Hi, our press brake customers can't find people to hold sheet all day, so I want us to offer a six-axis bending arm on a floor track in front of the press. It takes a blank from a stack, follows the bend, turns the part over and puts it away. Plan on 200 sets a year. It carries 45 kg, gripper included, at 2,200 mm from its turning axis to the wrist centre, with 5 m of travel along the track. Count on the load's centre lying 150 mm out from the tool face and 150 mm to one side. Stacks stand all round, so it must be able to face any direction with no dead sector.

The track should do 1.2 m/s, reached within a second, and the tool should come back to its place within ±0.15 mm. The track has to fit a strip of floor 7.5 m by 1.7 m, and the whole set must stay under 2,000 kg for the customers' cranes. Floors are ordinary concrete, up to 10 mm out of level over that length, with oil mist and sharp slivers everywhere. If the control fails and it runs into the end of the track, it has to stop without breaking. Grippers come with an ISO 9409-1-63-4-M6 face and need 24 V signals and 6 bar air from the arm. Supply is 380 V three-phase. The control cabinet is a separate job.

Build cost should be about €40,000 without the cabinet. We're a normal mid-sized machine builder: grinding, gear cutting, turning, welding, sheet and plate work, paint, and milling up to gantry size. Around us are foundries, a forge, heat treaters, plastics moulders, extruders and an electronics assembler. Use whatever suits.

## Design

## What 45 kg at full stretch asks of each joint

J2 stands 260 mm in front of the turning axis J1. The upper arm is 990 mm long. The forearm is 930 mm long and lies 210 mm off J3, so the reach is 260 + 990 + √(930² + 210²) = 2,203 mm. The tool face is 145 mm past the wrist centre, which puts the load's centre √(295² + 150²) = 331 mm from it.

I allow 110 kg for the upper arm, 85 for the elbow, 15 for the forearm and 30 for wrist and hand. At J2 these make 9.81 × (110 × 0.50 + 85 × 1.09 + 15 × 1.4 + 30 × 1.84) = 2,200 N m. At J3 the last three make 9.81 × (85 × 0.10 + 15 × 0.41 + 30 × 0.85), about 395 N m.

| Axis | Steady need | Rated drive |
|---|---|---|
| Track | (250 carriage + 600 arm + 45 load) kg × 1.2 m/s² = 1.1 kN | 9.55 × 8 × 0.95 / 0.036 = 2.0 kN |
| J1 | no gravity load | 28.4 × 157 × 0.8 = 3,560 N m |
| J2 | 441 N × 2.27 m + 2,200 = 3,200 N m | 3,560 N m |
| J3 | 441 × 1.28 + 395 = 960 N m | 9.55 × 141 × 0.8 = 1,070 N m |
| J4 | 441 × 0.331 = 146 N m and the hand's own weight | 200 N m |
| J5 | 146 N m and the hand's own weight | 220 N m |
| J6 | 441 × 0.15 = 66 N m | 122 N m |

Acceleration draws on the peaks, which are about two and a half to three times these ratings.

The reducers' own bearings carry the links at J1 to J4 and J6. J1 sees about 4 kN m of tilt, and its reducer is ordered for 5 kN m. J2's peak of 8.9 kN m raises this to about 10 kN m for a moment, which the reducer's maker has still to confirm. J4 sees about 670 N m, and its taper rollers take 1,160 N m.

## Choices that set the layout

| Question | Chosen | Alternative, and why it loses |
|---|---|---|
| Track drive | module 3 rack and 24-tooth pinion | A 20 mm lead screw needs 3,600 rpm for 1.2 m/s; a 40 mm screw 5.5 m long whirls at roughly 200. A wide belt of about 1,000 N/mm gives 0.1 mm for 100 N of friction, most of the position budget. |
| Bed | welded 200 × 100 × 5 hollow section, about 300 kg of beams | Cast-iron beams with 15 mm walls weigh about 765 kg, and take the set past 2,000 kg. |
| J1 | solid reducer, motor on the axis, leads looped round it | The sixteen leads pack to about 39 mm, so a hollow joint needs a bore near 50 mm, an offset motor and a gear pair. The solid reducer is J2's too, so we buy 400 of one size. |
| J5, J6 motors | in the wrist, with belts | Motors at the elbow need two nested shafts through J4 and down the forearm, with bearings and bevel gears of their own. Two 3.2 kg motors in the wrist cost J2 only about 110 N m. |
| J2 | motor carries the arm | A spring balancer adds parts and room, and the motor already has 11% in hand. |

## A straight bed on a crooked floor

Two lines of beams stand 670 mm apart on six pairs of feet at 1,200 mm. At full reach sideways, one rail carries about 10.5 kN. As a single load on a plain 1,200 mm span, that bends the beam 0.12 mm. The real beam runs on over its feet and the blocks stand 580 mm apart, so it moves less, and by the same amount each time.

After welding and stress relief, six rail seats and three rack seats are milled in one clamping. Jack screws level each foot, with 15 mm of lift before a head meets its lock nut.

Two polyurethane buffers of 1.2 kJ wait at each end. The loaded carriage brings ½ × 895 × 1.4² = 880 J, and a drive still pushing with 6 kN adds 600 J over 100 mm. The stop averages 1.4² / 0.2 = 9.8 m/s², which tilts J1 with about 5 kN m when the loaded arm stands upright. The buffers' peak force is higher, and what it puts on J1's reducer, the runner blocks and the bed has to be worked out before release.

## A full turn with a solid stop

A fixed lug would take its own width and the dog's out of the circle. Instead, the turret's dog pushes a slider along two M16 bars, so J1 turns ±180° and meets the stop at 181°. Two crash dampers then take 56 kN × 38 mm = 2.1 kJ and are renewed. That only covers the loaded arm at full speed. A drive still pushing adds 8,900 N m × 38/278 = 1.2 kJ, so dampers, bars and ears must be resized for at least 3.3 kJ. The bars span an open gap between cast-iron ears, so they are set in thread lock and tightened to 20 N m only. Full torque could crack the base.

## Iron to the elbow, aluminium beyond

Each kilogram at the wrist costs 18 N m at J2, so the castings past the elbow housing are aluminium. The forearm's 106/88 mm tube sees about 480 N m, or 8 MPa; it is sized for stiffness and for the leads inside. At 200 sets a year, sand patterns pay and die-casting tools don't. Cores form the hollows that don't draw, and most machined faces carry 3 mm of stock.

| Pieces | Material | Process |
|---|---|---|
| Beams, cross members | S235 section | sawn, welded |
| Rail and rack seats | S235 flat | welded, then milled |
| Feet, foot ribs, end plates | S235 | laser-cut |
| Carriage plate | S235, 40 to 34 mm | flame-cut, milled |
| Side box, trays, cable bracket | S235 sheet | laser-cut, folded |
| Tray covers | galvanised DX51D | laser-cut, folded |
| Base | cast iron | sand-cast, milled |
| Turret, upper arm, elbow housing | ductile iron | sand-cast, milled |
| Gear case, forearm, wrist housing and covers, hand | A356, T6 | sand-cast, machined |
| J4 flange, journal, bearing cap | C45 | turned |
| Cross shaft, tool flange | 42CrMo4 | turned |
| Track pinion, J4 gears | 16MnCr5 | hobbed, case-hardened |

Motors, reducers, rails, rack, belts, bearings, chains and bellows are bought. Track and J3 share one motor, and J5 and J6 another.

## Leads among slivers and oil

Pleated bellows cover the rails: each has 7.17 m of cloth for a longest span of 5.4 m. Leads lie in a floor tray, covered beyond the drag chain's working length, and reach the carriage through a chain of 225 mm radius, 13 diameters of the thickest lead. In the base, a rotary chain of 95 mm radius takes leads of up to 10 mm round J1.

From the turret, a conduit hangs in free loops past J2 and J3. Its leads end in plugs, sockets or lugs, so the harness is changed whole. The wrist's leads pass through J4. The gripper's 12-pole socket and 8 mm air outlet sit on the elbow.

## Order of building and service

1. Anchor the floor plates, set and level the bed, then fit rails, rack, carriage and drive.
2. Join base, J1 reducer and turret on the bench, then set them on the carriage's dowels.
3. Add J2 and the upper arm, then the elbow with its reducers and motors.
4. Screw the wrist to the forearm on the bench, where a driver reaches the screws through the open bell; then bolt the forearm to J4.
5. Lay in the harness, fit covers and bellows, grease, and zero the axes.

The input gears of J1 to J3 come out with their motors. So do the brakes: at J2 and J3 a service stand, still to be designed, must first carry the arm. At J4 to J6 the gripper must come off before the motor. The old grease of J1 to J3 is driven out through the reducer's output.

## Brief against design

| Target | Verdict |
|---|---|
| 45 kg with its offset | met on steady torque at every joint, with estimated masses; least margin 11%, at J2 and J3. J1's reducer is ordered for its steady tilt; its rating at J2's peak, and the tilt ratings of the J2, J3, J5 and J6 reducers, are to be confirmed |
| 2,200 mm reach | met, 2,203 mm |
| 5 m travel | met, 5,000 mm |
| Any direction | met, ±180° |
| 1.2 m/s within a second | met, 1.4 m/s and 2.0 kN |
| ±0.15 mm at the tool | to be tested |
| 7.5 × 1.7 m strip | met, 6.77 × 1.54 m over plugs, chain and tray feet |
| Under 2,000 kg | met by estimate: 1,600 kg for track and arm, about 1,780 with tray, chain and floor plates; to be weighed |
| 10 mm out of level | met, 15 mm of lift |
| Runaway at the track's end | energy met, 2.4 kJ of buffers for 1.5 kJ; peak loads on arm and bed to be worked out, then tested |
| Slivers and oil mist | to be tested |
| Tool face, signals, air | met; beyond the elbow, the gripper's own hose and lead must follow the wrist |
| 380 V | met; the large motors need about 280 V at top speed |
| €40,000 | not costed; shared drives, stock section and sand patterns serve it |

Trade-offs I accept, except where I call for a change:
- J1 and J2 reach top speed only for short times; their rated torque lasts up to 57°/s.
- The J2 and J3 stops are for jogging speed, and need inspection after a harder blow. They must be made to hold the loaded arm from full speed under drive; their stroke is to be worked out and may cost some swing.
- The J1 dampers work once.
- The whole arm is slung from eyes screwed into four threads in the base. They lie below its centre of gravity, so a lifting frame has to be worked out that keeps it from tipping. The turret has no eye of its own: a single one would sit at its side, and the turret would roll over on it. Slings hold it level instead.

Open points, not yet in the model below:
- Release waits for the stops of J1 to J3, the peak loads of a stop on the track's buffers, the stand and the frame.

design.py (build123d, millimetres) builds the pieces and their assembly, and ends with product, the parts list, where each made piece names the folder of its shop programs. Its other words: bodies: what moves as one, the first standing still; joins: how the copies of a body hold; joints: a tree, each at 0 in the pose drawn; stops: copies that meet at the end of a range; couples: gears, screws, belts and cables; followers: pushed along until they touch; cables: drawn only; order: each copy with the way it comes from, and how far; show: about six seconds of the product at work; stands: false if it is held, hung or bolted down; mounted: what a wall, door or bench holds; pushed: stays until it is moved on; slings: cloth or cord fast to two bodies; yearly: how many are made in a year; spec: the ratings, loads, sizes and flows of such a product; drives: what moves each axis; tools: tool points with their payload; tolerances: datums, sizes and fits that matter, by piece. Part 1 of 7:

FILE: design.py
"""A six-axis bending arm (45 kg, 2,200 mm) on a floor track with 5 m of stroke.

The track runs along y and the press brake stands toward +x."""

import math
from bisect import bisect
from functools import cache
from itertools import accumulate
from typing import NamedTuple

from build123d import *


# ---- Axes ----
TOP = 380  # carriage top over the floor
J2_X, J2_Z = 260, 640  # from the J1 axis and the carriage top
UPPER_L, OFFSET, FORE_L, HAND_L = 990, 210, 930, 145
UPPER_ANGLE, FORE_ANGLE, HAND_ANGLE = 139, -21, -90  # as drawn, up from +x
TRAVEL = (-4500, 500)
J2_SWING = (-45, 185)  # the upper arm, up from +x
J3_SWING = (-76, 190)  # from square to the upper arm
J5_SWING = 120

# ---- Standards ----
PITCH = {3: 0.5, 4: 0.7, 5: 0.8, 6: 1, 8: 1.25, 10: 1.5, 12: 1.75, 16: 2, 20: 2.5}
CLEAR = {3: 3.4, 4: 4.5, 5: 5.5, 6: 6.6, 8: 9, 10: 11, 12: 13.5, 16: 17.5, 20: 22}
HEAD = {3: 5.5, 4: 7, 5: 8.5, 6: 10, 8: 13, 10: 16, 12: 18, 16: 24, 20: 30}  # ISO 4762
FLAT_HEAD = {5: 11.2, 6: 13.4}  # ISO 10642
SINK = {5: 9.5, 6: 11.5, 8: 15, 10: 18, 12: 21}  # counterbores and spot faces
SOCKET = {3: 2.5, 4: 3, 5: 4, 6: 5, 8: 6, 10: 8, 12: 10, 16: 14, 20: 17}
NUT = {6: (10, 5.2), 12: (18, 10.8), 16: (24, 14.8), 20: (30, 18)}  # ISO 4032: across flats, height
KEY = {14: (5, 2.3), 16: (5, 2.3), 19: (6, 2.8), 24: (8, 3.3), 32: (10, 3.3), 35: (10, 3.3)}  # DIN 6885: width, depth in the hub
PLAY = 0.04  # off a pilot's diameter
GRIP = 0.01  # interference on each ring of a ball bearing; their inner play is C3
LEAD_IN = 0.8
STOCK = 3  # on cast faces that are machined
DRAFT = 1
CLAMP_D = 9  # holes that a casting is screwed to the machine's table by

DEPTH = {  # of blind threads and dowel holes in the castings
    "fork pad": 10, "gear case screw": 16, "elbow dowel": 12, "gear case dowel": 14, "J4 case screw": 11, "J4 motor screw": 17,
    "wrist dowel": 9, "hose boss": 12, "neck screw": 13, "cover screw": 15, "motor plate screw": 12, "journal screw": 10, "J6 case screw": 10,
    "output dowel": 16, "zero pin": 6, "tension block screw": 12, "plug": 11, "well floor": 12, "turret box screw": 12, "turret cover screw": 10, "elbow plate screw": 8.5, "earth screw": 12, "stop cap screw": 16}
CASE_THREAD, MOTOR_THREAD = 23, {8: 15, 12: 20}
PLUG_D, PLUG_PITCH, PLUG_L = 10, 1, 8  # DIN 906, in each gear room to fill and to vent it
GREASE_ROOM = 5  # in front of the outputs of J1 to J3: new grease goes in on the motor's side, and drives the old through the reducer and out here
ZERO_D = 6  # a pair of holes across each joint takes the two pins of the mastering gauge when that axis stands at its zero
CLOCK_D, CLOCK_HOLE = 6, 6.2  # dowels that let the forearm's flanges go on one way only, and its holes for them
# Socket screws are class 12.9. On carriage and arm they are set in threadlocker, but for earth screws and those with a lock nut

# ---- Bed ----
BED_MID, BED_L = -2000, 6600
BEAM_X, BEAM_Z, BEAM_W, BEAM_H, BEAM_T, BEAM_R = 335, 189, 100, 200, 5, 10
CAP_T = 20
BEAM_L = BED_L / 2 - CAP_T
BEAM_TOP, BEAM_SIDE, BEAM_INSIDE = BEAM_Z + BEAM_H / 2, BEAM_X + BEAM_W / 2, BEAM_X - BEAM_W / 2
STATION_PITCH, STATION_COUNT = 1200, 6
STATIONS = [BED_MID + (k - (STATION_COUNT - 1) / 2) * STATION_PITCH for k in range(STATION_COUNT)]
CROSS_W, CROSS_T, CROSS_R, CROSS_Z, VENT_D = 100, 4, 8, 151, 6.6
RIB_W, RIB_T, RIB_H = 30, 6, 130  # carry a cross member's sides up the beam's wall to its top flange
END_W, END_T, END_Z, END_CORNER = 870, 12, (70, 390), 12
END_STUDS = (-65, 51)  # over the beam's middle
LEDGE_W, LEDGE_H, LEDGE_T, LEDGE_Z = 40, 40, 3, 300
EARTH_AT, EARTH_WASHER = (-410, 85), (11, 0.7)  # on an end plate; an earth screw's toothed washer
TRACK_LUG, ARM_LUG = (1, 21, 7), (1, 20, 5)  # cable lugs for 10 and 4 mm2: thickness, length and barrel
STOP_W, STOP_T, STOP_Z = 300, 20, (110, 330)
BUFFER_X, BUFFER_Z, BUFFER_D, BUFFER_H, BUFFER_STUD = 100, 280, 100, 150, 35  # a pair stops the loaded carriage from full speed in 100 mm
FLAG = (40, 60, 12)
SWITCHES = [(-30, 265, TRAVEL[1] + 35), (0, 245, 0), (30, 225, TRAVEL[0] - 35)]  # y and z on the carriage, and the travel at its flag's middle

# ---- Feet ----
GROUT = 3  # laid on site under the floor plates and the tray
FLOOR_X, FLOOR_W, FLOOR_L, FLOOR_T, FLOOR_R = 510, 210, 340, 16, 20
ANCHORS = [(70, -145), (70, 145)]  # on the floor plate
JACK_X, JACK_Y, JACK_L, TIE_L = 475, 65, 120, 160
SHELF_W, SHELF_L, SHELF_T, SHELF_Z = 130, 260, 16, 100
GUSSET_W, GUSSET_H, GUSSET_T, GUSSET_Y, GUSSET_TOE = 120, 56, 10, 115, 8
BACK_T = 12  # on the rack's side the gussets stand on a back plate, which is welded up to the rack's seat
FOOT_RIB_W, FOOT_RIB_GAP = 20, 1  # on the press's side they run on up the wall and bear the bellows' ledge, clear of its lower edge

# ---- Rails (size 30, flanged blocks) and rack (module 3) ----
RAIL_L, RAIL_W, RAIL_H, RAIL_WAIST, RAIL_PITCH, RAIL_SINK = 6000, 28, 26, 20.5, 80, 12
BLOCK_H, BLOCK_GAP, BLOCK_W, BLOCK_BODY, BLOCK_FLANGE, BLOCK_L, BLOCK_STEEL, BLOCK_HOLES = 42, 6, 90, 58, 16, 97.4, 70, (72, 52)
BLOCK_Y = 290
SEAT_COUNT, SEAT_W, SEAT_BAR, SEAT_T = 3, 50, 20, 15  # three lengths to a rail
SEAT_L = RAIL_L / SEAT_COUNT
RAIL_Z = BEAM_TOP + SEAT_T
MODULE, PINION_TEETH, FELT_TEETH = 3, 24, 17
RACK_TEETH, RACK_W, RACK_HOLES, RACK_HOLE_Z, RACK_SINK, RACK_LINE = 700, 29, 42, 9, 9, 210  # seven butted lengths as one
RACK_L = RACK_TEETH * MODULE * math.pi
RACK_PITCH = RACK_L / RACK_HOLES
RACK_Z = RACK_LINE + MODULE - RACK_W  # its underside
RACK_SEAT_W, RACK_SEAT_BAR, RACK_SEAT_T, RACK_SEAT_LEDGE = 50, 15, 12, 12
RACK_SEAT_HOLES = RACK_HOLES // SEAT_COUNT
RACK_SEAT_L = round(RACK_SEAT_HOLES * RACK_PITCH) - 1
RACK_X = -BEAM_SIDE - RACK_SEAT_T  # its back

# ---- Carriage and its drive ----
CARRIAGE_X, CARRIAGE_L, CARRIAGE_T, CARRIAGE_R = (-500, 425), 780, 34, 12
CARRIAGE_STOCK = 3  # on each face
ACCESS_D = 340  # under the base, for the J1 screws
UNDER = TOP - CARRIAGE_T
LIFT_HOLES, LIFT_SINK = [(x, y) for x in (-400, 380) for y in (-140, 140)], 6  # sunk from below for the machine's clamps
BLOCK_DOWELS, BLOCK_DOWEL_D, BLOCK_DOWEL_DEPTH = [(-BEAM_X - BLOCK_W / 2 - 4, y) for y in (-BLOCK_Y, BLOCK_Y)], 8, 13  # the master rail's blocks are pushed against them
STRIKER_L, STRIKER_W, STRIKER_H, STRIKER_Y, STRIKER_HOLES = 300, 40, 110, 370, (-130, -45, 45, 130)
DRIVE_Z = RACK_LINE + MODULE * PINION_TEETH / 2
DRIVE_X, DRIVE_T, DRIVE_W, DRIVE_LOW, DRIVE_BOLTS = -460, 25, 200, 180, (-75, -25, 25, 75)
SHIM_T = 1  # over the drive bracket, chosen to set the pinion's backlash
DRIVE_TOP = UNDER - SHIM_T - DRIVE_Z
GEARBOX_W, GEARBOX_L, GEARBOX_PILOT, GEARBOX_PCD, GEARBOX_SHAFT, GEARBOX_OUT, GEARBOX_FLANGE, GEARBOX_RATIO = 115, 125, 110, 130, 32, 60, 16, 8
PINION_W, PINION_HUB_D, PINION_HUB = 27, 56, 22
FELT_Y, FELT_W, FELT_AXLE = 80, 24, 12
FELT_Z = RACK_LINE + MODULE * FELT_TEETH / 2
SWITCH_X, SWITCH_T, SWITCH_L, SWITCH_FOOT, SWITCH_LOW, SWITCH_BOLTS = -215, 5, 100, 40, 210, (-30, 30)
MANIFOLD_AT, MANIFOLD, MANIFOLD_BOLTS = (0, -250), (40, 100, 25), (-40, 40)
LINE_X, LINE_Y, CLIP_LANES, LINE_CLIP = 250, -148, (12, 19, 24, 29, 34), (38, 12, 6, 1)  # lines run inside the rails, and cross one of them between two clips
BOX_X, BOX_Y, BOX_LOW, BOX_T = (-860, -470), (-430, 420), 175, 3
BOX_NOTCH = (-770, -210)  # its corner, over the lubricator
BOX_BOLTS = [(-485, y) for y in (-170, -10, 150, 310)]
BOX_ARM_Y, BOX_ARM_T, BOX_ARM_TIP, BOX_ARM_TAIL, BOX_ARM_LOW, BOX_POST = 195, 16, -850, -385, 305, (-535, -505)  # two arms carry lid and floor
BOX_ARM_BOLTS, BOX_TOP_BOLTS, BOX_ARM_SINK, BOX_ARM_THREAD = (-482, -400), (-830, -530), 9, {6: 14, 8: 18}
HATCH, HATCH_X, BOX_COVER, BOX_COVER_T = (260, 340), -680, (330, 414), 2  # over the motor's plugs and the junction box
BOX_GROMMET, GROMMET_D = (-765, 245), 60
JUNCTION_AT, JUNCTION, JUNCTION_BOLTS = (-640, -120), (120, 80, 55), [(-45, 0), (45, 0)]
PUMP_AT, PUMP, PUMP_BOLTS = (-663, -270), (110, 100, 150), [(x, y) for x in (-40, 40) for y in (-35, 35)]
RESERVOIR_D, RESERVOIR_L, RESERVOIR_Z = 96, 135, 95
CARRIAGE_EARTH = (-485, 230)  # on its underside, in the side box

# ---- Bellows, drag chain and tray ----
BELLOWS_W, BELLOWS_TOP, PLEATS, FLANK, CLOTH = 850, 375, 112, 32, 3  # 7,168 of cloth, three quarters open at the end of the stroke
FRAME_T, FRAME_INSIDE, FRAME_Z, FRAME_BOLTS = 8, (395, 335), 355, (-340, -170, 0, 170, 340)
END_INSIDE, END_FRAME_BOLTS = 325, [*((x, FRAME_Z) for x in FRAME_BOLTS), *((x, 318) for x in (FRAME_BOLTS[0], FRAME_BOLTS[-1]))]
LIP_T, LIP_W, LIP_BOLTS, LIP_Y, LIP_GAP = 2, 28, (-390, -110, 110, 390), 377, 4
CHAIN_X, CHAIN_W, CHAIN_H, CHAIN_R, CHAIN_PITCH, CHAIN_PLATE = -720, 160, 64, 225, 72, 14
CHAIN_BEND_Y, CHAIN_UPPER, CHAIN_LOWER = 870, 6, 33  # links in the straight runs
CHAIN_LUG = 80  # length of an end bracket
TIE_FLOOR, TIE_SLOT, TIE_PITCH, TIE_SLOTS = (-22, -16), (4, 10), (10, 24), (13, 2)  # each bracket's floor has two rows of slots, where every lead is tied down twice
TRAY_W, TRAY_H, TRAY_T, TRAY_L, TRAY_COUNT, TRAY_START = 200, 100, 2, 1970, 3, 620
TRAY_FOOT_END, TRAY_BOLTS, TRAY_BOLT_Z = 90, (-45, 45), 60  # a foot stands near each end, and one joins each two lengths
TRAY_FOOT_W, TRAY_FOOT_L, TRAY_FOOT_H, TRAY_FOOT_T, TRAY_ANCHOR = 100, 140, 82, 4, 60
BULKHEAD_T, BULKHEAD_POWER, BULKHEAD_Z = 3, (0, 27), 74
BULKHEAD_X = {"Signal socket": -78, "Panel socket": -34, "Air union": 5, "Tool socket": 36, "Encoder socket": 74}
COVER_T, COVER_LIP, COVER_END, COVER_SCREW_Z, COVER_HOLE_D = 2, 22, 150, 90, 5
HOOD_Y, HOOD_L, HOOD_H, HOOD_T, HOOD_FOOT = 310, 190, 165, 3, 32
HOOD_NOTCH = (132, 90, 12)  # its top is cut back over the chain: width, depth and corner
HOOD_BOLTS = [(x, y) for x in (-102, 102) for y in (-70, 70)]
CHAIN_Z = GROUT + TRAY_T + CHAIN_H / 2
CHAIN_ENDS = CHAIN_BEND_Y - CHAIN_UPPER * CHAIN_PITCH, CHAIN_BEND_Y - CHAIN_LOWER * CHAIN_PITCH
CHAIN_BOLTS = (CHAIN_LUG - 10, CHAIN_LUG - 32)  # past the end pins

# ---- Connectors: each circuit has a size of its own, so that no plug goes into another's socket ----
SOCKETS = {"Panel socket": (32, 1.5), "Encoder socket": (25, 1.5), "Signal socket": (20, 1.5), "Tool socket": (16, 1.5), "Air union": (14, 1)}  # threads
SOCKET_THREAD, SOCKET_BACK = 12, 36  # behind the panel's face: the thread, and the sealed backshell
POWER_FLANGE, POWER_CUTOUT, POWER_HOOD, POWER_ENTRIES = (140, 43, 4), (112, 35), (120, 43, 100), (-38, 0, 38)  # rectangular, size 24B
POWER_BOLTS = [(u, v) for u in (-65, 65) for v in (-16, 16)]


# ---- Bought drives ----
class Motor(NamedTuple):
    """An AC servo motor with brake and absolute encoder."""

    frame: int
    pilot: float
    pcd: int
    m: int
    flange: int
    length: int
    cap: int
    shaft: int
    shaft_l: int
    kg: float
    step: int = 0  # the brake's case is narrower than the flange by this, and the stator's by half of it
    seal: int = 0  # outside diameter of the oil seal on its shaft, which keeps the gears' grease from winding and brake


class Reducer(NamedTuple):
    """A sealed cycloidal reducer with its own main bearings; heights are from the flange's back."""

    flange_d: int
    body_d: int
    pcd: int
    n: int
    m: int
    spigot: int
    flange: int
    front: int
    out_z: int
    out_d: int
    out_pcd: int
    out_n: int
    out_m: int
    in_d: int
    ratio: int
    kg: float


M180 = Motor(180, 114.3, 200, 12, 18, 270, 55, 35, 79, 29, seal=62)
M180_STEPPED = M180._replace(length=235, cap=42, kg=24, step=44)  # J2
M130 = Motor(130, 110, 145, 8, 12, 200, 40, 24, 55, 12, seal=45)
M100 = Motor(100, 95, 115, 8, 10, 150, 30, 19, 45, 5.5, seal=40)
M80 = Motor(80, 70, 90, 6, 8, 122, 20, 16, 35, 3.2)
LARGE = Reducer(295, 255, 276, 16, 10, 35, 30, 70, 85, 222, 170, 16, 12, 56, 157, 44)  # J1 and J2
MEDIUM = Reducer(221, 182, 203, 12, 10, 26, 22, 55, 68, 160, 112, 9, 12, 42, 141, 16)  # J3
HOLLOW = Reducer(150, 116, 134, 12, 6, 18, 16, 40, 50, 104, 80, 8, 8, 56, 32, 5)  # J4
HOLLOW_ROLLERS = (84, 110, 13)  # its two taper roller bearings, which carry the forearm
WIDE = Reducer(133, 108, 122, 12, 5, 12, 12, 32, 40, 94, 42, 8, 8, 14, 100, 3.8)  # J5
SMALL = Reducer(110, 86, 99, 8, 5, 12, 12, 32, 40, 76, 60, 8, 6, 14, 80, 2.6)  # J6
CHEEKS = (WIDE, SMALL)  # the wrist's near bore takes the J5 reducer, and the far one a cap of the J6 reducer's size
DOWELS = {  # in the outputs, where the screws' friction alone would slip at an emergency stop: diameter, depth, and (radius, angle) of each
    LARGE: (12, 15, [(98, 0)]), MEDIUM: (12, 15, [(68, 0)]), HOLLOW: (8, 8, [(40, 0)]), WIDE: (8, 8, [(36, 0)]), SMALL: (8, 8, [(31, 0)])}
# The pilot centres each link on its output. The pin beside it is a diamond, relieved toward the axis, and only sets the angle and bears torque
PIN_FIT = 0.02  # its shank is this much over the size of its hole, and its head this much under
GREASE_WAYS = {LARGE: (10, 90), MEDIUM: (8, 60)}  # three through each output, past the cycloid discs: diameter and pitch circle
PILOT_H = 3  # a motor's pilot
MOTOR_COLLAR, MOTOR_SEAL_W = 5, 7  # a motor's shaft is this much thicker behind its shoulder, where the seal runs
LARGE_BACK, MEDIUM_BACK = 70, 52  # from a reducer's seat to its motor's flange
POCKET = 5  # room behind a reducer's spigot
RECESS = 5  # depth of the pilot on a large or medium output

# ---- Earth points of the links that carry motors or their leads: a screw for each wire, on a boss that is faced and left bare ----
TURRET_EARTH, ARM_EARTH, ELBOW_EARTH, WRIST_EARTH = [(-205, 85), (-160, -130)], [(112, 32)], [(-20, 155), (-20, 200)], [(775, 20)]
EARTH_BOSS = (16, 3)

# ---- Base ----
FOOT_W, FOOT_R, FOOT_T, FOOT_RELIEF, FOOT_PAD, FOOT_BOSS = 540, 45, 23, 8, 170, (50, 25)
FOOT_EDGE = FOOT_W / 2 - 2  # the machined reference edge
BASE_BOLTS = [(x, y) for x in (-215, 215) for y in (-215, 215)]
BASE_DOWELS = [(-120, -250), (120, 250)]
SLING_BOSS = (38, 30)  # takes the collar and the 27 mm shank of a DIN 580 eye, whose ring turns clear of the drum
SLING_HOLES = [(x, y) for x in (-172, 172) for y in (-245, 245)]  # M16: the whole arm is slung from four eyes here
BASE_H, BASE_R, BASE_WALL = 262, 258, 11
PEDESTAL_R, PEDESTAL_WALL, DECK_T, WELL_FLOOR = 122, 20, 28, 34
BASE_CLAMPS = [(x, y) for a in (-75, 75) for b in (-165, 165) for x, y in ((a, b), (b, a))]
REAR_X, REAR_W, REAR_H, REAR_WALL, REAR_WINDOW, REAR_Z = -370, 350, 215, 13, (270, 130), 112
REAR_ROOM_X = -180  # the box opens into the well
ACCESSORY_AT = (-335, 160)  # a plugged hole in the box's side, where the old grease of J1 comes out
REAR_ROOM_W = REAR_W - 2 * REAR_WALL - 6
DRAIN_ROOM_D, DRAIN_D, DRAIN_X, DRAIN_Z, DRAIN_FITTING = 110, 12, -45, 150, (7, 20)  # under the J1 reducer; a fitting's thread and body
# The J1 stop: the turret's dog pushes a slider along two bars, which leaves J1 a whole turn. 1 degree past either limit the slider meets two crash dampers, which stand on an ear.
# They take 2.1 kJ, the loaded arm and its rotor from full speed, with 56 kN in 38 mm, which the bars share between both ears, and are then renewed
# The bars span the open gap between the ears, so they are set in thread lock and only nipped up
SLIDER_BAR_TORQUE = 20  # N m
EAR_X, EAR_Y, EAR_TOP = (-336, -195), (120, 155), 248
SLIDER, SLIDER_NOSE, SLIDER_BARS, SLIDER_BAR_Z, SLIDER_HOLE = (70, 60, 50), (28, 20), (-318, -280), 233, 16.2  # the nose's thickness and height
DAMPER_D, DAMPER_L, DAMPER_FACE = 28, 55, 4
SLIDER_TRAVEL = EAR_Y[0] - DAMPER_L - SLIDER[1] / 2
# A rotary drag chain in the well carries every lead through 190 degrees of J1 either way, and its end brackets grip them
LOOP_R, LOOP_W, LOOP_H, LOOP_PLATE, LOOP_BEND = 197, 74, 30, 4, 95
LOOP_AT, LOOP_STEP, LOOP_LINKS = 324, 12, (8, 7, 9)  # bearing of its bend, degrees a link, links in the lower run, the bend and the upper run
LOOP_LUG, LOOP_FLANGE = 42, (22, 10)  # length of an end bracket; the fixed one's flange
LOOP_FOOT_BOLTS, LOOP_HEAD_BOLTS = [(-51, v) for v in (-34, -16)], [(u, -28) for u in (-20, 20)]  # from an end pin: outward, and along the chain
GLIDE_R, GLIDE_ARC, GLIDE_T, GLIDE_LIP = (156, 240), (105, 220), 5, 30  # the shelf that bears the upper run where it is long
POST_L, POSTS = 180, ((200, 112), (225, 138), (168, 190))  # radius and bearing
PANEL_W, PANEL_H, PANEL_T = 326, 184, 3
GASKET_T, GASKET_SQUEEZE = 4, 1.4  # foam, as the face under it stays as cast
PANEL_BOLTS = [(u, v) for u in (-150, -50, 50, 150) for v in (-79, 79)]
PANEL_POWER, PANEL_V, PANEL_U = (-62, 28), -42, {"Encoder socket": 20, "Tool socket": 70, "Air union": 110}
BOARD_AT, BOARD_W, BOARD_H, BOARD_T, STANDOFF = (72, 25), 90, 70, 1.6, 8
BOARD_HOLES = [(u, v) for u in (-40, 40) for v in (-30, 30)]
CELLS, CELL_PINS, CELL_PEG, CELL_PEG_D = [(-9, 13), (-9, -13)], 52, (23.24, -6), 2.64  # two AA holders

# ---- Turret ----
TURRET_Z = BASE_H + 3
RING_Z = J2_Z - TURRET_Z
DISH_R, DISH_H, DISH_STEP, DISH_WALL, DISH_FLOOR = 292, 140, 45, 12, 15
DISH_ROWS = [  # height, radius, reach to the front, shift toward +y: the step fades out toward the front, where the wall leans out and rises to the ring
    (0, BASE_R, BASE_R, 0), (DISH_STEP - 8, 268, 268, 8), (DISH_STEP + 6, DISH_R - 5, 278, 0), (DISH_H, DISH_R, 312, 0), (330, DISH_R + 6, 408, 0)]
BREAST_Y, BREAST_R, BREAST_SWEEP = (-96, 66), 45, [(DISH_R - 14, DISH_H), (205, 176), (140, 222), (95, 275)]  # that wall's edges, the round at its near foot, and its far edge as y and z
J1_SEAT, HUB_D, HUB_H, PAD_D = -15, 312, 20, 240
J1_PAD, J1_PAD_CORNER = J1_SEAT + LARGE_BACK, 16
DECK_Z = TURRET_Z + J1_SEAT - LARGE.out_z
RING_D, RING_Y, RING_RECESS, SHROUD_D = 322, (-102, 86), 256, 299
COLUMN_ROWS = [(4, 152, 150), (100, 141, 140), (200, 130, 135), (300, 125, 134), (372, 106, 134)]  # height, half width, reach to the front
COLUMN_WALL, COLUMN_WEB, COLUMN_BLEND = 14, 24, 20
WEB_ROWS = [(8, 146, 254), (DISH_H, 135, 303), (300, 131, 381)]  # height, and its ends in the two walls
CHEEK_X, CHEEK_TOP, CHEEK_R = -100, (112, 368), 440  # the column's edges sweep from the dish's rim up into the ring
LUG_R, LUG_D, LUG_Y, LUG_EAR, LUG_BEYOND = 184, 36, -119, 24, 16  # the J2 stops
DOG_X, DOG_W, DOG_Z = (262, 292), 32, (-14, 90)  # meets the J1 stop
HARNESS_HOLE, HARNESS_HOLE_D = (-199, 0), 70
HOLDER_AT, HOLDER_H, HOLDER_W = (-90, -205), 90, 24  # grips the conduit where it begins
BRANCH_AT, BRANCH, BRANCH_Z, BRANCH_GRIP = (-185, 0), (140, 100, 70), 62, 10  # the terminal box over that hole, on four bosses
BRANCH_BOLTS, BRANCH_BOSS, BRANCH_GLAND = [(u, v) for u in (-58, 58) for v in (-38, 38)], 18, 30
BRANCH_GLANDS = {"J1 power": (0, 46, 28), "J1 encoder": (-37, 46, 18), "J2 power": (45, 28, 28), "J2 encoder": (10, 14, 18)}  # toward +y: x, z and diameter
BRANCH_PLUGS = {"power": (35, 35, 32), "encoder": (-8, 35, 25), "Tool socket": (-42, 50, 16), "Air union": (-42, 20, 14)}  # toward -y, for the harness
DISH_COVER_Y, DISH_COVER_T, DISH_COVER_GAP, DISH_COVER_BOSS = (-215, 135), 2, 2, 22  # the flat top of the dish's rear and of the duct lies flush with the rim
DUCT_X, DUCT_Y, DUCT_FLOOR, CLAMP_AT = (-195, 45), -297, 80, (-256, 118)
DUCT_BOLTS, DUCT_BOLT = [(x, z) for x in (-72, -3) for z in (68, 122)], (-172, 120)
BRACKET_T, BRACKET_Z, BRACKET_LEG = 3, (48, 152), 76
SIDE_PADS, SIDE_PAD_Z, SIDE_PAD_Y = (-55, 55), (35, 108), 296  # for transport forks
TURRET_CLAMPS = [(x, y) for x in (-120, 60) for y in (-165, 165)] + [(-205, -70), (-175, 100)]
WEB_CLAMPS = [(170, 160), (170, 190), (170, 220), (200, 180), (200, 206), (232, 198)]

# ---- Upper arm: x from J2 toward J3, z toward the viewer ----
ARM_IN, ARM_OUT, ARM_MID, ARM_WALL = 122, 255, 188, 10
ARM_ENDS = (132, 122)
ARM_HALVES = [(10, 131), (130, 114), (260, 100), (420, 93), (600, 93), (760, 102), (900, 116), (980, 121)]  # x, half width
ARM_BOSSES = ((105, 124), (110, 116))  # height of the face, radius
ARM_POCKETS = ((101, 125, 46), (80, -165, 42))  # radius; place and radius of the tail
ARM_FLOOR, ARM_TAIL_FLOOR = 30, 158
ARM_CORE_HOLES, ARM_CORE_D = (300, 715), 60
ARM_PADS, ARM_PAD, ARM_PAD_HOLES = (230, 700), (24, 58, 6), (-17, 17)
# Each pad's screws hold a bracket inside the arm, whose clamp grips a conduit and aims it through the middle of the pocket's tail
INNER_PAD, STRAP_T, STRAP_REACH = (40, 58, 3), 6, 85
GRIP_FOOT, GRIP_BOLTS, GRIP_DROP, GRIP_TILT, GRIP_ENDS = (24, 80, 8), [(0, v) for v in (-33, 33)], 39, 40, (-15, 25)
ARM_CLAMPS = [(x, y) for x in (-30, 30) for y in (-30, 30)] + [(UPPER_L + x, y) for x in (-16, 16) for y in (-16, 16)]  # afterwards tapped and plugged: the lowest lets the old grease out
ARM_RELIEFS = (124, 80)  # the grease room in the middle of each seat
STOP_PINS = ((LUG_R, 0, 105), (158, -15, 88))  # meet the J2 and the J3 stops: radius, angle from the arm's length, height of the tip
STOP_CAP_D, STOP_CAP_H, STOP_CAP_END, STOP_ROOT = 52, 18, 2, (70, 14)  # their polyurethane caps, and the pad inside the wall at the J2 pin

# ---- Elbow: x along the forearm from J3, y up to the forearm's axis ----
J3_SEAT, ELBOW_R, ELBOW_Z, ELBOW_RECESS, ELBOW_SHROUD = 47, 129, (-25, 107), 196, 224
WALL_Z, WALL_T, FRONT_X, FRONT_T = 75, 14, 134, 22
WALL_TOP = 306
WALL_OUTLINE = [(-128, -20), (-98, 292), (-40, 292), (-30, WALL_TOP), (92, WALL_TOP), (106, 320)]
ELBOW_LUG_W, ELBOW_LUG_TOP, ELBOW_LUG_BEYOND = 32, 104, 18  # the J3 stops
ELBOW_WINDOW, WINDOW_AT, ELBOW_PLATE, ELBOW_PLATE_AT, ELBOW_PLATE_R, ELBOW_PLATE_T = (70, 96), (60, 230), (126, 158), (66, 215), 52, 2
ELBOW_PLATE_BOLTS = [(x, y) for x in (-52, 52) for y in (-34, 34)]
OUTLET_X, OUTLET_Z = 0, (5, 38)  # the gripper's socket and its air, on the housing's top
GLAND_D, HARNESS_D = 50, 36
# The upper arm passes over the plate at the top of J3's range: a flat elbow leads the conduit out from under it, and it rises in front of the arm's edge
GLAND_AT, GLAND_RISE, GLAND_REACH, GLAND_TURN, CONDUIT_R = (60, 244), 21, 45, -33, 100
ELBOW_CLAMPS = [(x, y) for x in (-68, -42) for y in (175, 245)]
CASE_BOLTS = [(-96, -8), (96, -8), (-78, 55), (78, 55)]  # y and z from the J4 axis
CASE_DOWELS, CASE_SLOT = [(-90, 24), (90, 24)], 10  # the second enters a slot of this length in the gear case
CASE_CLAMP_SINK = 5  # behind the first two holes, for the screws that hold it on the machine
CASE_EAR, CASE_WALL, J4_SEAT, J4_SEAM, J4_SHROUD = 22, 24, 205, 228, 152
CASE_ROWS = [(FRONT_X - STOCK, -110, 110, -130, WALL_Z, 4, 0), (160, -106, 106, -126, 78, 3.4, 0), (196, -97, 97, -109, 85, 2.5, 0), (J4_SEAM + STOCK, -86, 86, -86, 86, 2, 0)]
CASE_NOTCH, CASE_ROOM, CASE_ROOM_END = 23, (140, 98), 188  # the room holds the spur pair and its grease
CASE_PLUG_AT = (175, 97)  # x, and the distance to each side: the plugs lie under the sloping wall all round
J4_MODULE, J4_PINION, J4_GEAR, J4_FACE, J4_PINION_HOLE = 2, 20, 50, 16, 52
J4_CENTRES = J4_MODULE * (J4_PINION + J4_GEAR) / 2
J4_INPUT_X, J4_BORE, J4_INPUT_PCD, J4_PINION_HUB = J4_SEAT - HOLLOW.spigot - 3, 32, 44, (32, 29)  # the hub stops on the motor's shoulder
TUBE_D, TUBE_SEAT, TUBE_BORE, TUBE_COLLAR, TUBE_L = 30, 31, 26, (36, 4), 142
TUBE_SEAL, SHAFT_SEAL = (TUBE_D, 47, 7), (17, 30, 7)  # DIN 3760; they close the J4 and the J6 gear rooms

# ---- Forearm and wrist ----
J4_OUT = J4_SEAT + HOLLOW.out_z
FORE_X, WRIST_X = 268, 578
BELL_D, BELL_PCD, BELL_T, BELL_L, BELL_PILOT = 170, 144, 18, 62, 110
FORE_D, FORE_BORE, NECK_D, NECK_PCD, NECK_T, NECK_PILOT = 106, 88, 134, 120, 14, 90
PILOT_L = 4
DRIVER_D, DRIVER_L = 7, 44  # holes through the bell, in line with the neck's screws
FORE_BOSSES, GUIDE_AT, FORE_BOSS_X = (125, 205), 268, FORE_D / 2 + 12  # from the forearm's rear face
WRIST_H, WRIST_W, WRIST_REAR, WRIST_CORNER, FORK_X, FORK_GAP = 72, 95, 615, 30, 815, 63  # half height and half widths
WRIST_ROOM, WRIST_WINDOW = (60, 75), (88, 84)
CHEEK_SEAT = 76
COVER_H, COVER_WALL, COVER_EDGE, COVER_BOSS, COVER_SINK = 43, 5, 6, 13, 6
COVER_BOLTS = [(x, y) for x in (645, 725, 805, 885) for y in (-62, 62)]
PLATE_W, PLATE_H, PLATE_T, PLATE_BOLTS, PLATE_SLOT = 92, 108, 6, [(x, y) for x in (-14, 14) for y in (-49, 49)], 6
TENSIONER, TENSIONER_AT, TENSIONER_BOLTS, TENSIONER_Z = (12, 30, 10), (PLATE_W / 2 + 12, 28), [(0, -10), (0, 10)], 4  # its screw pushes the motor plate
BELT_PITCH, BELT_W, PULLEY_Z, PULLEY_HUB, PULLEY_FACE, PULLEY_RIM = 5, 15, 102, 8, 17, 1.5  # HTD 5M
J5_BELT, J6_BELT = (24, 30, 95), (24, 24, 126)  # teeth of the motor's pulley, the driven one and the belt
J5_OUT = CHEEK_SEAT + WIDE.flange - WIDE.out_z
HAND_FACE, HAND_R, HAND_RECESS, HAND_FLOOR, HAND_BORE, NOSE_D, NOSE_X, J6_SEAT = 114, 55, 5, 14, 58, 122, (46, 132), 72
NOSE_TAPER = (16, 117)  # length, and diameter at the tip
JOURNAL_FLANGE, JOURNAL_PCD, JOURNAL_L, JOURNAL_SINK = (84, 8), 72, 44, 6
JOURNAL_FLOAT = 0.5  # behind the cheek bearing, so that the fork's width needn't be exact
B6910, B6003 = (50, 72, 12), (17, 35, 10)
MITRE_MODULE, MITRE_TEETH, MITRE_BACK, MITRE_FRONT, MITRE_HUB = 2, 20, 37, 16, 34
CROSS_END, CROSS_KEY = 14, 18
TOOL_D, TOOL_PCD, TOOL_RECESS, TOOL_M, TOOL_DOWEL = 80, 63, (40, 6), 6, 6  # ISO 9409-1-63-4-M6, with two more threads on its circle
TOOL_T = HAND_L - J6_SEAT - SMALL.out_z
TOOL_COLLAR = (109, 6)  # closes the nose, just inside its rim


# ======== Features ========
X, Y, Z = Vector(1, 0, 0), Vector(0, 1, 0), Vector(0, 0, 1)
CUT = Mode.SUBTRACT
ORIGIN = [(0, 0)]


def facing(point, way, x=None):
    """A place at point whose z looks along way."""
    return Plane(point, x_dir=x or (Y if abs(way.X) > 0.5 else X), z_dir=way).location


def polar(r, angle):
    return r * math.cos(math.radians(angle)), r * math.sin(math.radians(angle))


def bolt_circle(pcd, n):
    return [polar(pcd / 2, (k + 0.5) * 360 / n) for k in range(n)]


def row(pitch, n):
    return [(k - (n - 1) / 2) * pitch for k in range(n)]


def on(place, points, z=0):
    return [place * Pos(u, v, z) for u, v in points]


def copies(piece, places):
    return [at * piece for at in places]


def rod(d, z0, z1, points=ORIGIN, mode=Mode.ADD):
    with Locations([(u, v, (z0 + z1) / 2) for u, v in points]):
        Cylinder(d / 2, abs(z1 - z0), mode=mode)


def bore(d, z0, z1, points=ORIGIN):
    rod(d, z0, z1, points, CUT)


def block(x0, x1, y0, y1, z0, z1, mode=Mode.ADD):
    with Locations(((x0 + x1) / 2, (y0 + y1) / 2, (z0 + z1) / 2)):
        Box(abs(x1 - x0), abs(y1 - y0), abs(z1 - z0), mode=mode)


def tapped(m, z, depth, points=ORIGIN):
    """Blind threads down from z; the drill goes three pitches further."""
    add([Pos(u, v, z) * turned(((0, 0), (m, 0), (m, -depth), (m - PITCH[m], -depth), (m - PITCH[m], -depth - 3 * PITCH[m]), (0, -depth - 3 * PITCH[m]))) for u, v in points], mode=CUT)


def seat(d, z, floor):
    """A fitting bore down from the face at z, with its lead-in."""
    add(turned(((0, floor), (d, floor), (d, z - LEAD_IN), (d + 2 * LEAD_IN, z), (d + 2 * LEAD_IN, z + 0.5), (0, z + 0.5))), mode=CUT)


def dowel_places(unit, side=1):
    """side = -1: as the link sees them, which faces the output."""
    return [polar(r, side * angle) for r, angle in DOWELS[unit][2]]


def grease_ports(places, wall, over=STOCK):
    """Threads for plugs, drilled on through the wall; each place looks out of its hole."""
    with Locations(places):
        bore(PLUG_D, -DEPTH["plug"], over)
        bore(PLUG_D - PLUG_PITCH, -wall, 0)


def zero_holes(name):
    with Locations(ZEROS[name]):
        bore(ZERO_D, -DEPTH["zero pin"], STOCK)  # H7


def earth_boss():
    """As cast, on a wall at z = 0."""
    d, h = EARTH_BOSS
    return turned(((0, -1), (d, -1), (d, h + STOCK), (0, h + STOCK)))


def earth_points(places, wall):
    """Faces the bosses, and taps them through the wall."""
    with Locations(places):
        bore(EARTH_BOSS[0] + 2, 0, 2 * STOCK)
        bore(6, -EARTH_BOSS[1] - wall - 1, 0)  # M6


def keyway(d, z0, z1):
    width, depth = KEY[d]
    block(0, d / 2 + depth, -width / 2, width / 2, z0, z1, CUT)


def chamfered(profile):
    """Points (diameter, z) of a turned outline; a third number breaks that corner."""
    out = []
    for before, (d, z, *edge), after in zip(profile[-1:] + profile[:-1], profile, profile[1:] + profile[:1]):
        for other in (before, after) if edge else ():
            run = math.hypot((other[0] - d) / 2, other[1] - z)
            out.append((d + (other[0] - d) * edge[0] / run, z + (other[1] - z) * edge[0] / run))
        out += [] if edge else [(d, z)]
    return out


@cache
def turned(profile, blends=()):
    """The solid of revolution about z of points (diameter, z); blends are (index of a corner, radius)."""
    corners = [Vector(d / 2, z) for d, z in chamfered(profile)]
    with BuildPart() as solid:
        with BuildSketch(Plane.XZ) as half:
            with BuildLine():
                Polyline(corners, close=True)
            make_face()
            for k, radius in blends:
                fillet(half.vertices().sort_by_distance(corners[k])[0], radius)
        revolve(axis=Axis.Z)
    return solid.part


def outline(points, radii=()):
    """A flat shape through points; radii round its corners in turn."""
    corners = [Vector(p) for p in points]
    if sum(a.cross(b).Z for a, b in zip(corners, corners[1:] + corners[:1])) < 0:
        corners.reverse()
    with BuildSketch() as shape:
        with BuildLine():
            Polyline(corners, close=True)
        make_face()
        for point, radius in zip(points, radii):
            if radius:
                fillet(shape.vertices().sort_by_distance(Vector(point))[0], radius)
    return shape.face()


def folded(line, t):
    """The section of sheet t thick whose middle follows line, with square bends of inner radius t."""
    ways = [(Vector(b) - Vector(a)).normalized() for a, b in zip(line, line[1:])]
    sides = [Z.cross(w) * (t / 2) for w in ways]
    shifts = [sides[0], *(a + b for a, b in zip(sides, sides[1:])), sides[-1]]
    lefts = [a.cross(b).Z > 0 for a, b in zip(ways, ways[1:])]
    points = [Vector(p) + s for p, s in zip(line, shifts)] + [Vector(p) - s for p, s in zip(line, shifts)][::-1]
    return outline(points, [0, *(t if left else 2 * t for left in lefts), 0, 0, *(2 * t if left else t for left in lefts[::-1])])


def egg(r, x, tail):
    """A circle of radius r drawn out to a smaller one at x."""
    angle, way = math.degrees(math.acos((r - tail) / abs(x))), math.copysign(1, x)
    (a, b), (c, d) = polar(r, angle), polar(tail, angle)
    with BuildSketch() as shape:
        with BuildLine():
            ThreePointArc((way * a, b), (-way * r, 0), (way * a, -b))
            Line((way * a, -b), (x + way * c, -d))
            ThreePointArc((x + way * c, -d), (x + way * tail, 0), (x + way * c, d))
            Line((x + way * c, d), (way * a, b))
        make_face()
    return shape.face()


def lean(height):
    return height * math.tan(math.radians(DRAFT))


def backlash(module):
    return 0.04 * module


def half_tooth(module, teeth, r):
    """Half the angle that a 20 degree involute tooth takes up at radius r."""
    involute = lambda a: math.tan(a) - a
    base = module * teeth / 2 * math.cos(math.radians(20))
    return math.degrees((math.pi / 2 - backlash(module) / module) / teeth + involute(math.radians(20)) - involute(math.acos(min(base / r, 1))))


def gear_face(module, teeth):
    """A spur gear's section, with a tooth on +x."""
    pitch = module * teeth / 2
    root, tip = pitch - 1.25 * module, pitch + module
    start = max(pitch * math.cos(math.radians(20)), root + 0.3 * module)
    flank = [(r, half_tooth(module, teeth, r)) for r in (start + (tip - start) * f for f in (0, 0.15, 0.4, 0.7, 1))]
    foot = flank[0][1] + math.degrees(0.2 * module / root)
    edges = []
    for k in range(teeth):
        at = lambda r, a: Vector(polar(r, k * 360 / teeth + a))
        edges += [
            Edge.make_line(at(root, -foot), at(start, -flank[0][1])),
            Edge.make_spline([at(r, -a) for r, a in flank]),
            Edge.make_three_point_arc(at(tip, -flank[-1][1]), at(tip, 0), at(tip, flank[-1][1])),
            Edge.make_spline([at(r, a) for r, a in flank[::-1]]),
            Edge.make_line(at(start, flank[0][1]), at(root, foot)),
            Edge.make_three_point_arc(at(root, foot), at(root, 180 / teeth), at(root, 360 / teeth - foot)),
        ]
    return Face(Wire(edges))


# ======== Lofted bodies ========
def cross_section(x, y0, y1, z0, z1, n, mid, slope):
    """The outline across x, widest at height mid. n: 2 is an ellipse, 6 nearly square. Both halves lean in by slope."""
    y, half, edges = (y0 + y1) / 2, (y1 - y0) / 2, []
    for high in (z1 - mid, z0 - mid):
        tilt = min(slope * abs(high), 0.6 * half)
        turns = [k * math.pi / 400 for k in range(401)]
        rise = [abs(math.sin(t)) ** (2 / n) if 0 < k < 400 else 0 for k, t in enumerate(turns)]
        fine = [Vector(x, y + (half - tilt * r) * math.copysign(abs(math.cos(t)) ** (2 / n), math.cos(t)), mid + high * r) for t, r in zip(turns, rise)]
        run = [0, *accumulate((b - a).length for a, b in zip(fine, fine[1:]))]
        spots = [(bisect(run, s := run[-1] * k / 12) - 1, s) for k in range(1, 12)]
        points = [fine[0], *(fine[i] + (fine[i + 1] - fine[i]) * ((s - run[i]) / (run[i + 1] - run[i])) for i, s in spots), fine[-1]]
        ways = [Vector(0, -tilt, way * high).normalized() * (run[-1] / 12) for way in (1, -1)]
        edges.append(Edge.make_spline(points, ways, parameters=list(range(13)), scale=False))
    return Wire(edges)


def barrel(end, depth):
    """Rows that close an end as a barrel about z, which narrows at its tip for draft."""
    x, y0, y1, z0, z1, n, mid = end
    steps = [(f, 1 - (1 - f) ** 4 * 1.3) for f in (0.12, 0.2, 0.3, 0.4, 0.5, 0.6, 0.7, 0.8, 0.87, 0.93, 0.97, 0.99, 1)]
    return [(x + depth * (1 - math.sqrt(1 - f * f)), y0 * f, y1 * f, mid + (z0 - mid) * g, mid + (z1 - mid) * g, n, mid) for f, g in steps]


def evened(rows, count):
    """Rows at even steps, on curves that pass through the given ones and never overshoot them."""
    steps = [math.hypot(b[0] - a[0], max(abs(v - u) for u, v in zip(a[1:5], b[1:5]))) for a, b in zip(rows, rows[1:])]
    rates = [[(v - u) / h for u, v in zip(a, b)] for a, b, h in zip(rows, rows[1:], steps)]
    slopes = [rates[0], *([2 * p * q / (p + q) if p * q > 0 else 0 for p, q in zip(a, b)] for a, b in zip(rates, rates[1:])), rates[-1]]
    out = []
    for i in range(count):
        s, k = i * sum(steps) / (count - 1), 0
        while k < len(steps) - 1 and s > steps[k]:
            s, k = s - steps[k], k + 1
        t, h = s / steps[k], steps[k]
        out.append([(1 + 2 * t) * (1 - t) ** 2 * a + t * (1 - t) ** 2 * h * p + t * t * (3 - 2 * t) * b + t * t * (t - 1) * h * q for a, b, p, q in zip(rows[k], rows[k + 1], slopes[k], slopes[k + 1])])
    return out


def body(rows, count, draft=0):
    """A smooth solid along x through rows (x, y0, y1, z0, z1, n, mid)."""
    rows = evened(rows, count)
    near = [(rows[max(k - 1, 0)], rows[min(k + 1, count - 1)]) for k in range(count)]
    steep = [min(math.hypot(1, abs(b[2] - a[2]) / (b[0] - a[0])), 4) for a, b in near]
    return Solid.make_loft([cross_section(*r, math.tan(math.radians(draft)) * s) for r, s in zip(rows, steep)])


# ======== The track ========
def make_beam():
    with BuildPart() as beam:
        with BuildSketch(Plane.XZ):
            RectangleRounded(BEAM_W, BEAM_H, BEAM_R)
            RectangleRounded(BEAM_W - 2 * BEAM_T, BEAM_H - 2 * BEAM_T, BEAM_R - BEAM_T, mode=CUT)
        extrude(amount=BEAM_L / 2, both=True)
    return beam.part


def make_cross_member():
    with BuildPart() as member:
        with BuildSketch(Plane.YZ):
            RectangleRounded(CROSS_W, CROSS_W, CROSS_R)
            RectangleRounded(CROSS_W - 2 * CROSS_T, CROSS_W - 2 * CROSS_T, CROSS_R - CROSS_T, mode=CUT)
        extrude(amount=BEAM_INSIDE, both=True)
        bore(VENT_D, -CROSS_W, 0)
    return member.part


def make_wall_rib():
    with BuildPart() as rib:
        Box(RIB_W, RIB_T, RIB_H, align=(Align.CENTER, Align.CENTER, Align.MAX))
    return rib.part


def make_beam_cap():
    with BuildPart() as cap:
        with BuildSketch():
            RectangleRounded(BEAM_W, BEAM_H, BEAM_R)
        extrude(amount=CAP_T)
        bore(20, 0, CAP_T, [(0, v) for v in END_STUDS])  # M20
    return cap.part


# The welded bed is stress-relieved, and its nine seats are then cut from one datum in one clamping on a gantry mill; each bar's program is its stretch of that cut
def make_rail_seat():
    """A bar with a shoulder that the rail is pushed against."""
    with BuildPart() as bar:
        Box(SEAT_L, SEAT_W, SEAT_BAR, align=(Align.CENTER, Align.CENTER, Align.MIN))
        block(-SEAT_L, SEAT_L, -SEAT_W, RAIL_W / 2, SEAT_T, SEAT_BAR, CUT)
        bore(8, 0, SEAT_T, [(x, 0) for x in row(RAIL_PITCH, round(SEAT_L / RAIL_PITCH))])  # M8
    return bar.part


def make_rack_seat():
    """A bar with a ledge that the rack stands on; y = 0 is the rack's underside."""
    with BuildPart() as bar:
        block(-RACK_SEAT_L / 2, RACK_SEAT_L / 2, -RACK_SEAT_LEDGE, RACK_SEAT_W - RACK_SEAT_LEDGE, 0, RACK_SEAT_BAR)
        block(-RACK_SEAT_L, RACK_SEAT_L, 0, RACK_SEAT_W, RACK_SEAT_T, RACK_SEAT_BAR, CUT)
        bore(8, 0, RACK_SEAT_T, [(x, RACK_HOLE_Z) for x in row(RACK_PITCH, RACK_SEAT_HOLES)])  # M8
    return bar.part


def make_bellows_ledge():
    with BuildPart() as angle:
        block(-BEAM_L / 2, BEAM_L / 2, 0, LEDGE_W, 0, LEDGE_H)
        block(-BEAM_L, BEAM_L, LEDGE_T, LEDGE_W, LEDGE_T, LEDGE_H, CUT)
    return angle.part


def make_stop_plate():
    with BuildPart() as plate:
        with BuildSketch(), Locations((0, sum(STOP_Z) / 2)):
            RectangleRounded(STOP_W, STOP_Z[1] - STOP_Z[0], STOP_T)
        extrude(amount=STOP_T)
        bore(CLEAR[12], 0, STOP_T, [(x, BUFFER_Z) for x in (-BUFFER_X, BUFFER_X)])
    return plate.part


def make_switch_flag():
    with BuildPart() as flag:
        Box(*FLAG)
    return flag.part


def make_foot_shelf():
    with BuildPart() as shelf:
        extrude(outline([(0, -SHELF_L / 2), (SHELF_W, -SHELF_L / 2), (SHELF_W, SHELF_L / 2), (0, SHELF_L / 2)], (0, 8, 8)), SHELF_T)
        bore(16, 0, SHELF_T, [(JACK_X - BEAM_SIDE, y) for y in (-JACK_Y, JACK_Y)])  # M16 jack screws
        bore(CLEAR[16], 0, SHELF_T, [(JACK_X - BEAM_SIDE, 0)])
    return shelf.part


def make_foot_back():
    with BuildPart() as back:
        Box(SHELF_L, GUSSET_H, BACK_T, align=(Align.CENTER, Align.MIN, Align.MIN))
    return back.part


def make_foot_gusset():
    """x = 0 is the beam's wall."""
    with BuildPart() as gusset:
        extrude(outline([(BACK_T, 0), (GUSSET_W, 0), (GUSSET_W, GUSSET_TOE), (BACK_T + GUSSET_TOE, GUSSET_H), (BACK_T, GUSSET_H)]), GUSSET_T / 2, both=True)
    return gusset.part

def make_foot_rib():
    """A gusset whose rib ends under the bellows' ledge."""
    top, notch = (LEDGE_Z - drop - SHELF_Z - SHELF_T for drop in (LEDGE_T, LEDGE_H + FOOT_RIB_GAP))
    shape = [(0, 0), (GUSSET_W, 0), (GUSSET_W, GUSSET_TOE), (FOOT_RIB_W, GUSSET_H), (FOOT_RIB_W, top), (LEDGE_T, top), (LEDGE_T, notch), (0, notch)]
    with BuildPart() as rib:
        extrude(outline(shape, (0, 0, 0, 40)), GUSSET_T / 2, both=True)
    return rib.part


def make_floor_plate():
    with BuildPart() as plate:
        with BuildSketch():
            RectangleRounded(FLOOR_W, FLOOR_L, FLOOR_R)
        extrude(amount=FLOOR_T)
        bore(CLEAR[16], 0, FLOOR_T, ANCHORS)
        bore(16, 0, FLOOR_T, [(JACK_X - FLOOR_X, 0)])  # M16 tie stud
    return plate.part


def make_end_plate():
    """y is the height over the floor."""
    with BuildPart() as plate:
        with BuildSketch() as shape:
            with Locations((0, sum(END_Z) / 2)):
                Rectangle(END_W, END_Z[1] - END_Z[0])
            chamfer(shape.vertices(), END_CORNER)
        extrude(amount=END_T)
        bore(CLEAR[20], 0, END_T, [(x, BEAM_Z + v) for x in (-BEAM_X, BEAM_X) for v in END_STUDS])
        bore(CLEAR[6], 0, END_T, END_FRAME_BOLTS)
        bore(6, 0, END_T, [EARTH_AT])  # M6
    return plate.part


def make_end_frame():
    """Carries a bellows' end on the end plate."""
    with BuildPart() as frame:
        block(-BELLOWS_W / 2, BELLOWS_W / 2, LEDGE_Z + 1, BELLOWS_TOP, 0, FRAME_T)
        block(-END_INSIDE, END_INSIDE, 0, FRAME_INSIDE[1], 0, FRAME_T, CUT)
        bore(6, 0, FRAME_T, END_FRAME_BOLTS)  # M6
    return frame.part


def make_carriage_frame():
    """Carries a bellows' end on the carriage; drawn in its place on the +y edge."""
    y, z = CARRIAGE_L / 2 + 1.5 * LIP_T, TOP + LIP_T / 2
    with BuildPart() as frame:
        extrude(Plane.YZ * folded([(y - LIP_W, z), (y, z), (y, LEDGE_Z + LIP_GAP)], LIP_T), BELLOWS_W / 2, both=True)
        block(-FRAME_INSIDE[0], FRAME_INSIDE[0], 0, CARRIAGE_L, 0, FRAME_INSIDE[1], CUT)
        bore(CLEAR[6], TOP, TOP + LIP_T, [(x, LIP_Y) for x in LIP_BOLTS])
    return frame.part


BLOCKS = [(x, y) for x in (-BEAM_X, BEAM_X) for y in (-BLOCK_Y, BLOCK_Y)]
BLOCK_BOLTS = [(x + u * BLOCK_HOLES[0] / 2, y + v * BLOCK_HOLES[1] / 2) for x, y in BLOCKS for u in (-1, 1) for v in (-1, 1)]
HANGER_BOLTS = [(DRIVE_X + DRIVE_T / 2, y) for y in DRIVE_BOLTS]
STRIKER_BOLTS = [(x, y) for x in STRIKER_HOLES for y in (-STRIKER_Y, STRIKER_Y)]
FRAME_SCREWS = [(x, y) for x in LIP_BOLTS for y in (-LIP_Y, LIP_Y)]
SWITCH_SCREWS = [(SWITCH_X + 0.7 * SWITCH_FOOT, y) for y in SWITCH_BOLTS]
MANIFOLD_SCREWS = [(MANIFOLD_AT[0], MANIFOLD_AT[1] + v) for v in MANIFOLD_BOLTS]
BOX_ARM_SCREWS = [(x, y) for x in BOX_ARM_BOLTS for y in (-BOX_ARM_Y, BOX_ARM_Y)]
LINE_CLIPS = [*(((-BEAM_X + u, LINE_Y - CLIP_LANES[0]), Y) for u in (-40, 40)), *(((side * (LINE_X + CLIP_LANES[0]), 0), X * -side) for side in (-1, 1))]  # screw, and the way that the strap points
UNDER_SCREWS = [*SWITCH_SCREWS, *MANIFOLD_SCREWS, CARRIAGE_EARTH, *(at for at, _ in LINE_CLIPS)]
CARRIAGE_SINK, DRIVE_SINK = 12, 9
CARRIAGE_THREAD, STRIKER_THREAD, DRIVE_THREAD = 14, 22, 21  # depths
FELT_HOLE = (-FELT_Y, FELT_Z - DRIVE_Z)


def make_carriage_plate():
    """z = 0 is its top. The blank is stress-relieved before it is milled."""
    with BuildPart() as plate:
        with BuildSketch(), Locations((sum(CARRIAGE_X) / 2, 0)):
            RectangleRounded(CARRIAGE_X[1] - CARRIAGE_X[0], CARRIAGE_L, CARRIAGE_R)
        extrude(amount=-CARRIAGE_T)
        bore(CLEAR[10], -CARRIAGE_T, 0, BLOCK_BOLTS + HANGER_BOLTS + STRIKER_BOLTS)
        bore(SINK[10], -CARRIAGE_SINK, 0, BLOCK_BOLTS + HANGER_BOLTS + STRIKER_BOLTS)
        bore(CLEAR[8], -CARRIAGE_T, 0, BOX_ARM_SCREWS)
        bore(SINK[8], -BOX_ARM_SINK, 0, BOX_ARM_SCREWS)
        bore(ACCESS_D, -CARRIAGE_T, 0)
        bore(20, -CARRIAGE_T, 0, BASE_BOLTS)  # M20
        bore(12, -CARRIAGE_T, 0, BASE_DOWELS)  # H7
        bore(10, -CARRIAGE_T, 0, LIFT_HOLES)  # M10, for lifting eyes
        bore(SINK[10], -CARRIAGE_T, LIFT_SINK - CARRIAGE_T, LIFT_HOLES)
        bore(BLOCK_DOWEL_D, -CARRIAGE_T, BLOCK_DOWEL_DEPTH - CARRIAGE_T, BLOCK_DOWELS)  # H7
        tapped(6, 0, CARRIAGE_THREAD, FRAME_SCREWS + BOX_BOLTS)
        with Locations(facing((0, 0, -CARRIAGE_T), -Z)):
            tapped(6, 0, CARRIAGE_THREAD, [(x, -y) for x, y in UNDER_SCREWS])
    return plate.part


def make_striker():
    with BuildPart() as bar:
        Box(STRIKER_L, STRIKER_W, STRIKER_H, align=(Align.CENTER, Align.CENTER, Align.MAX))
        tapped(10, 0, STRIKER_THREAD, [(x, 0) for x in STRIKER_HOLES])
    return bar.part
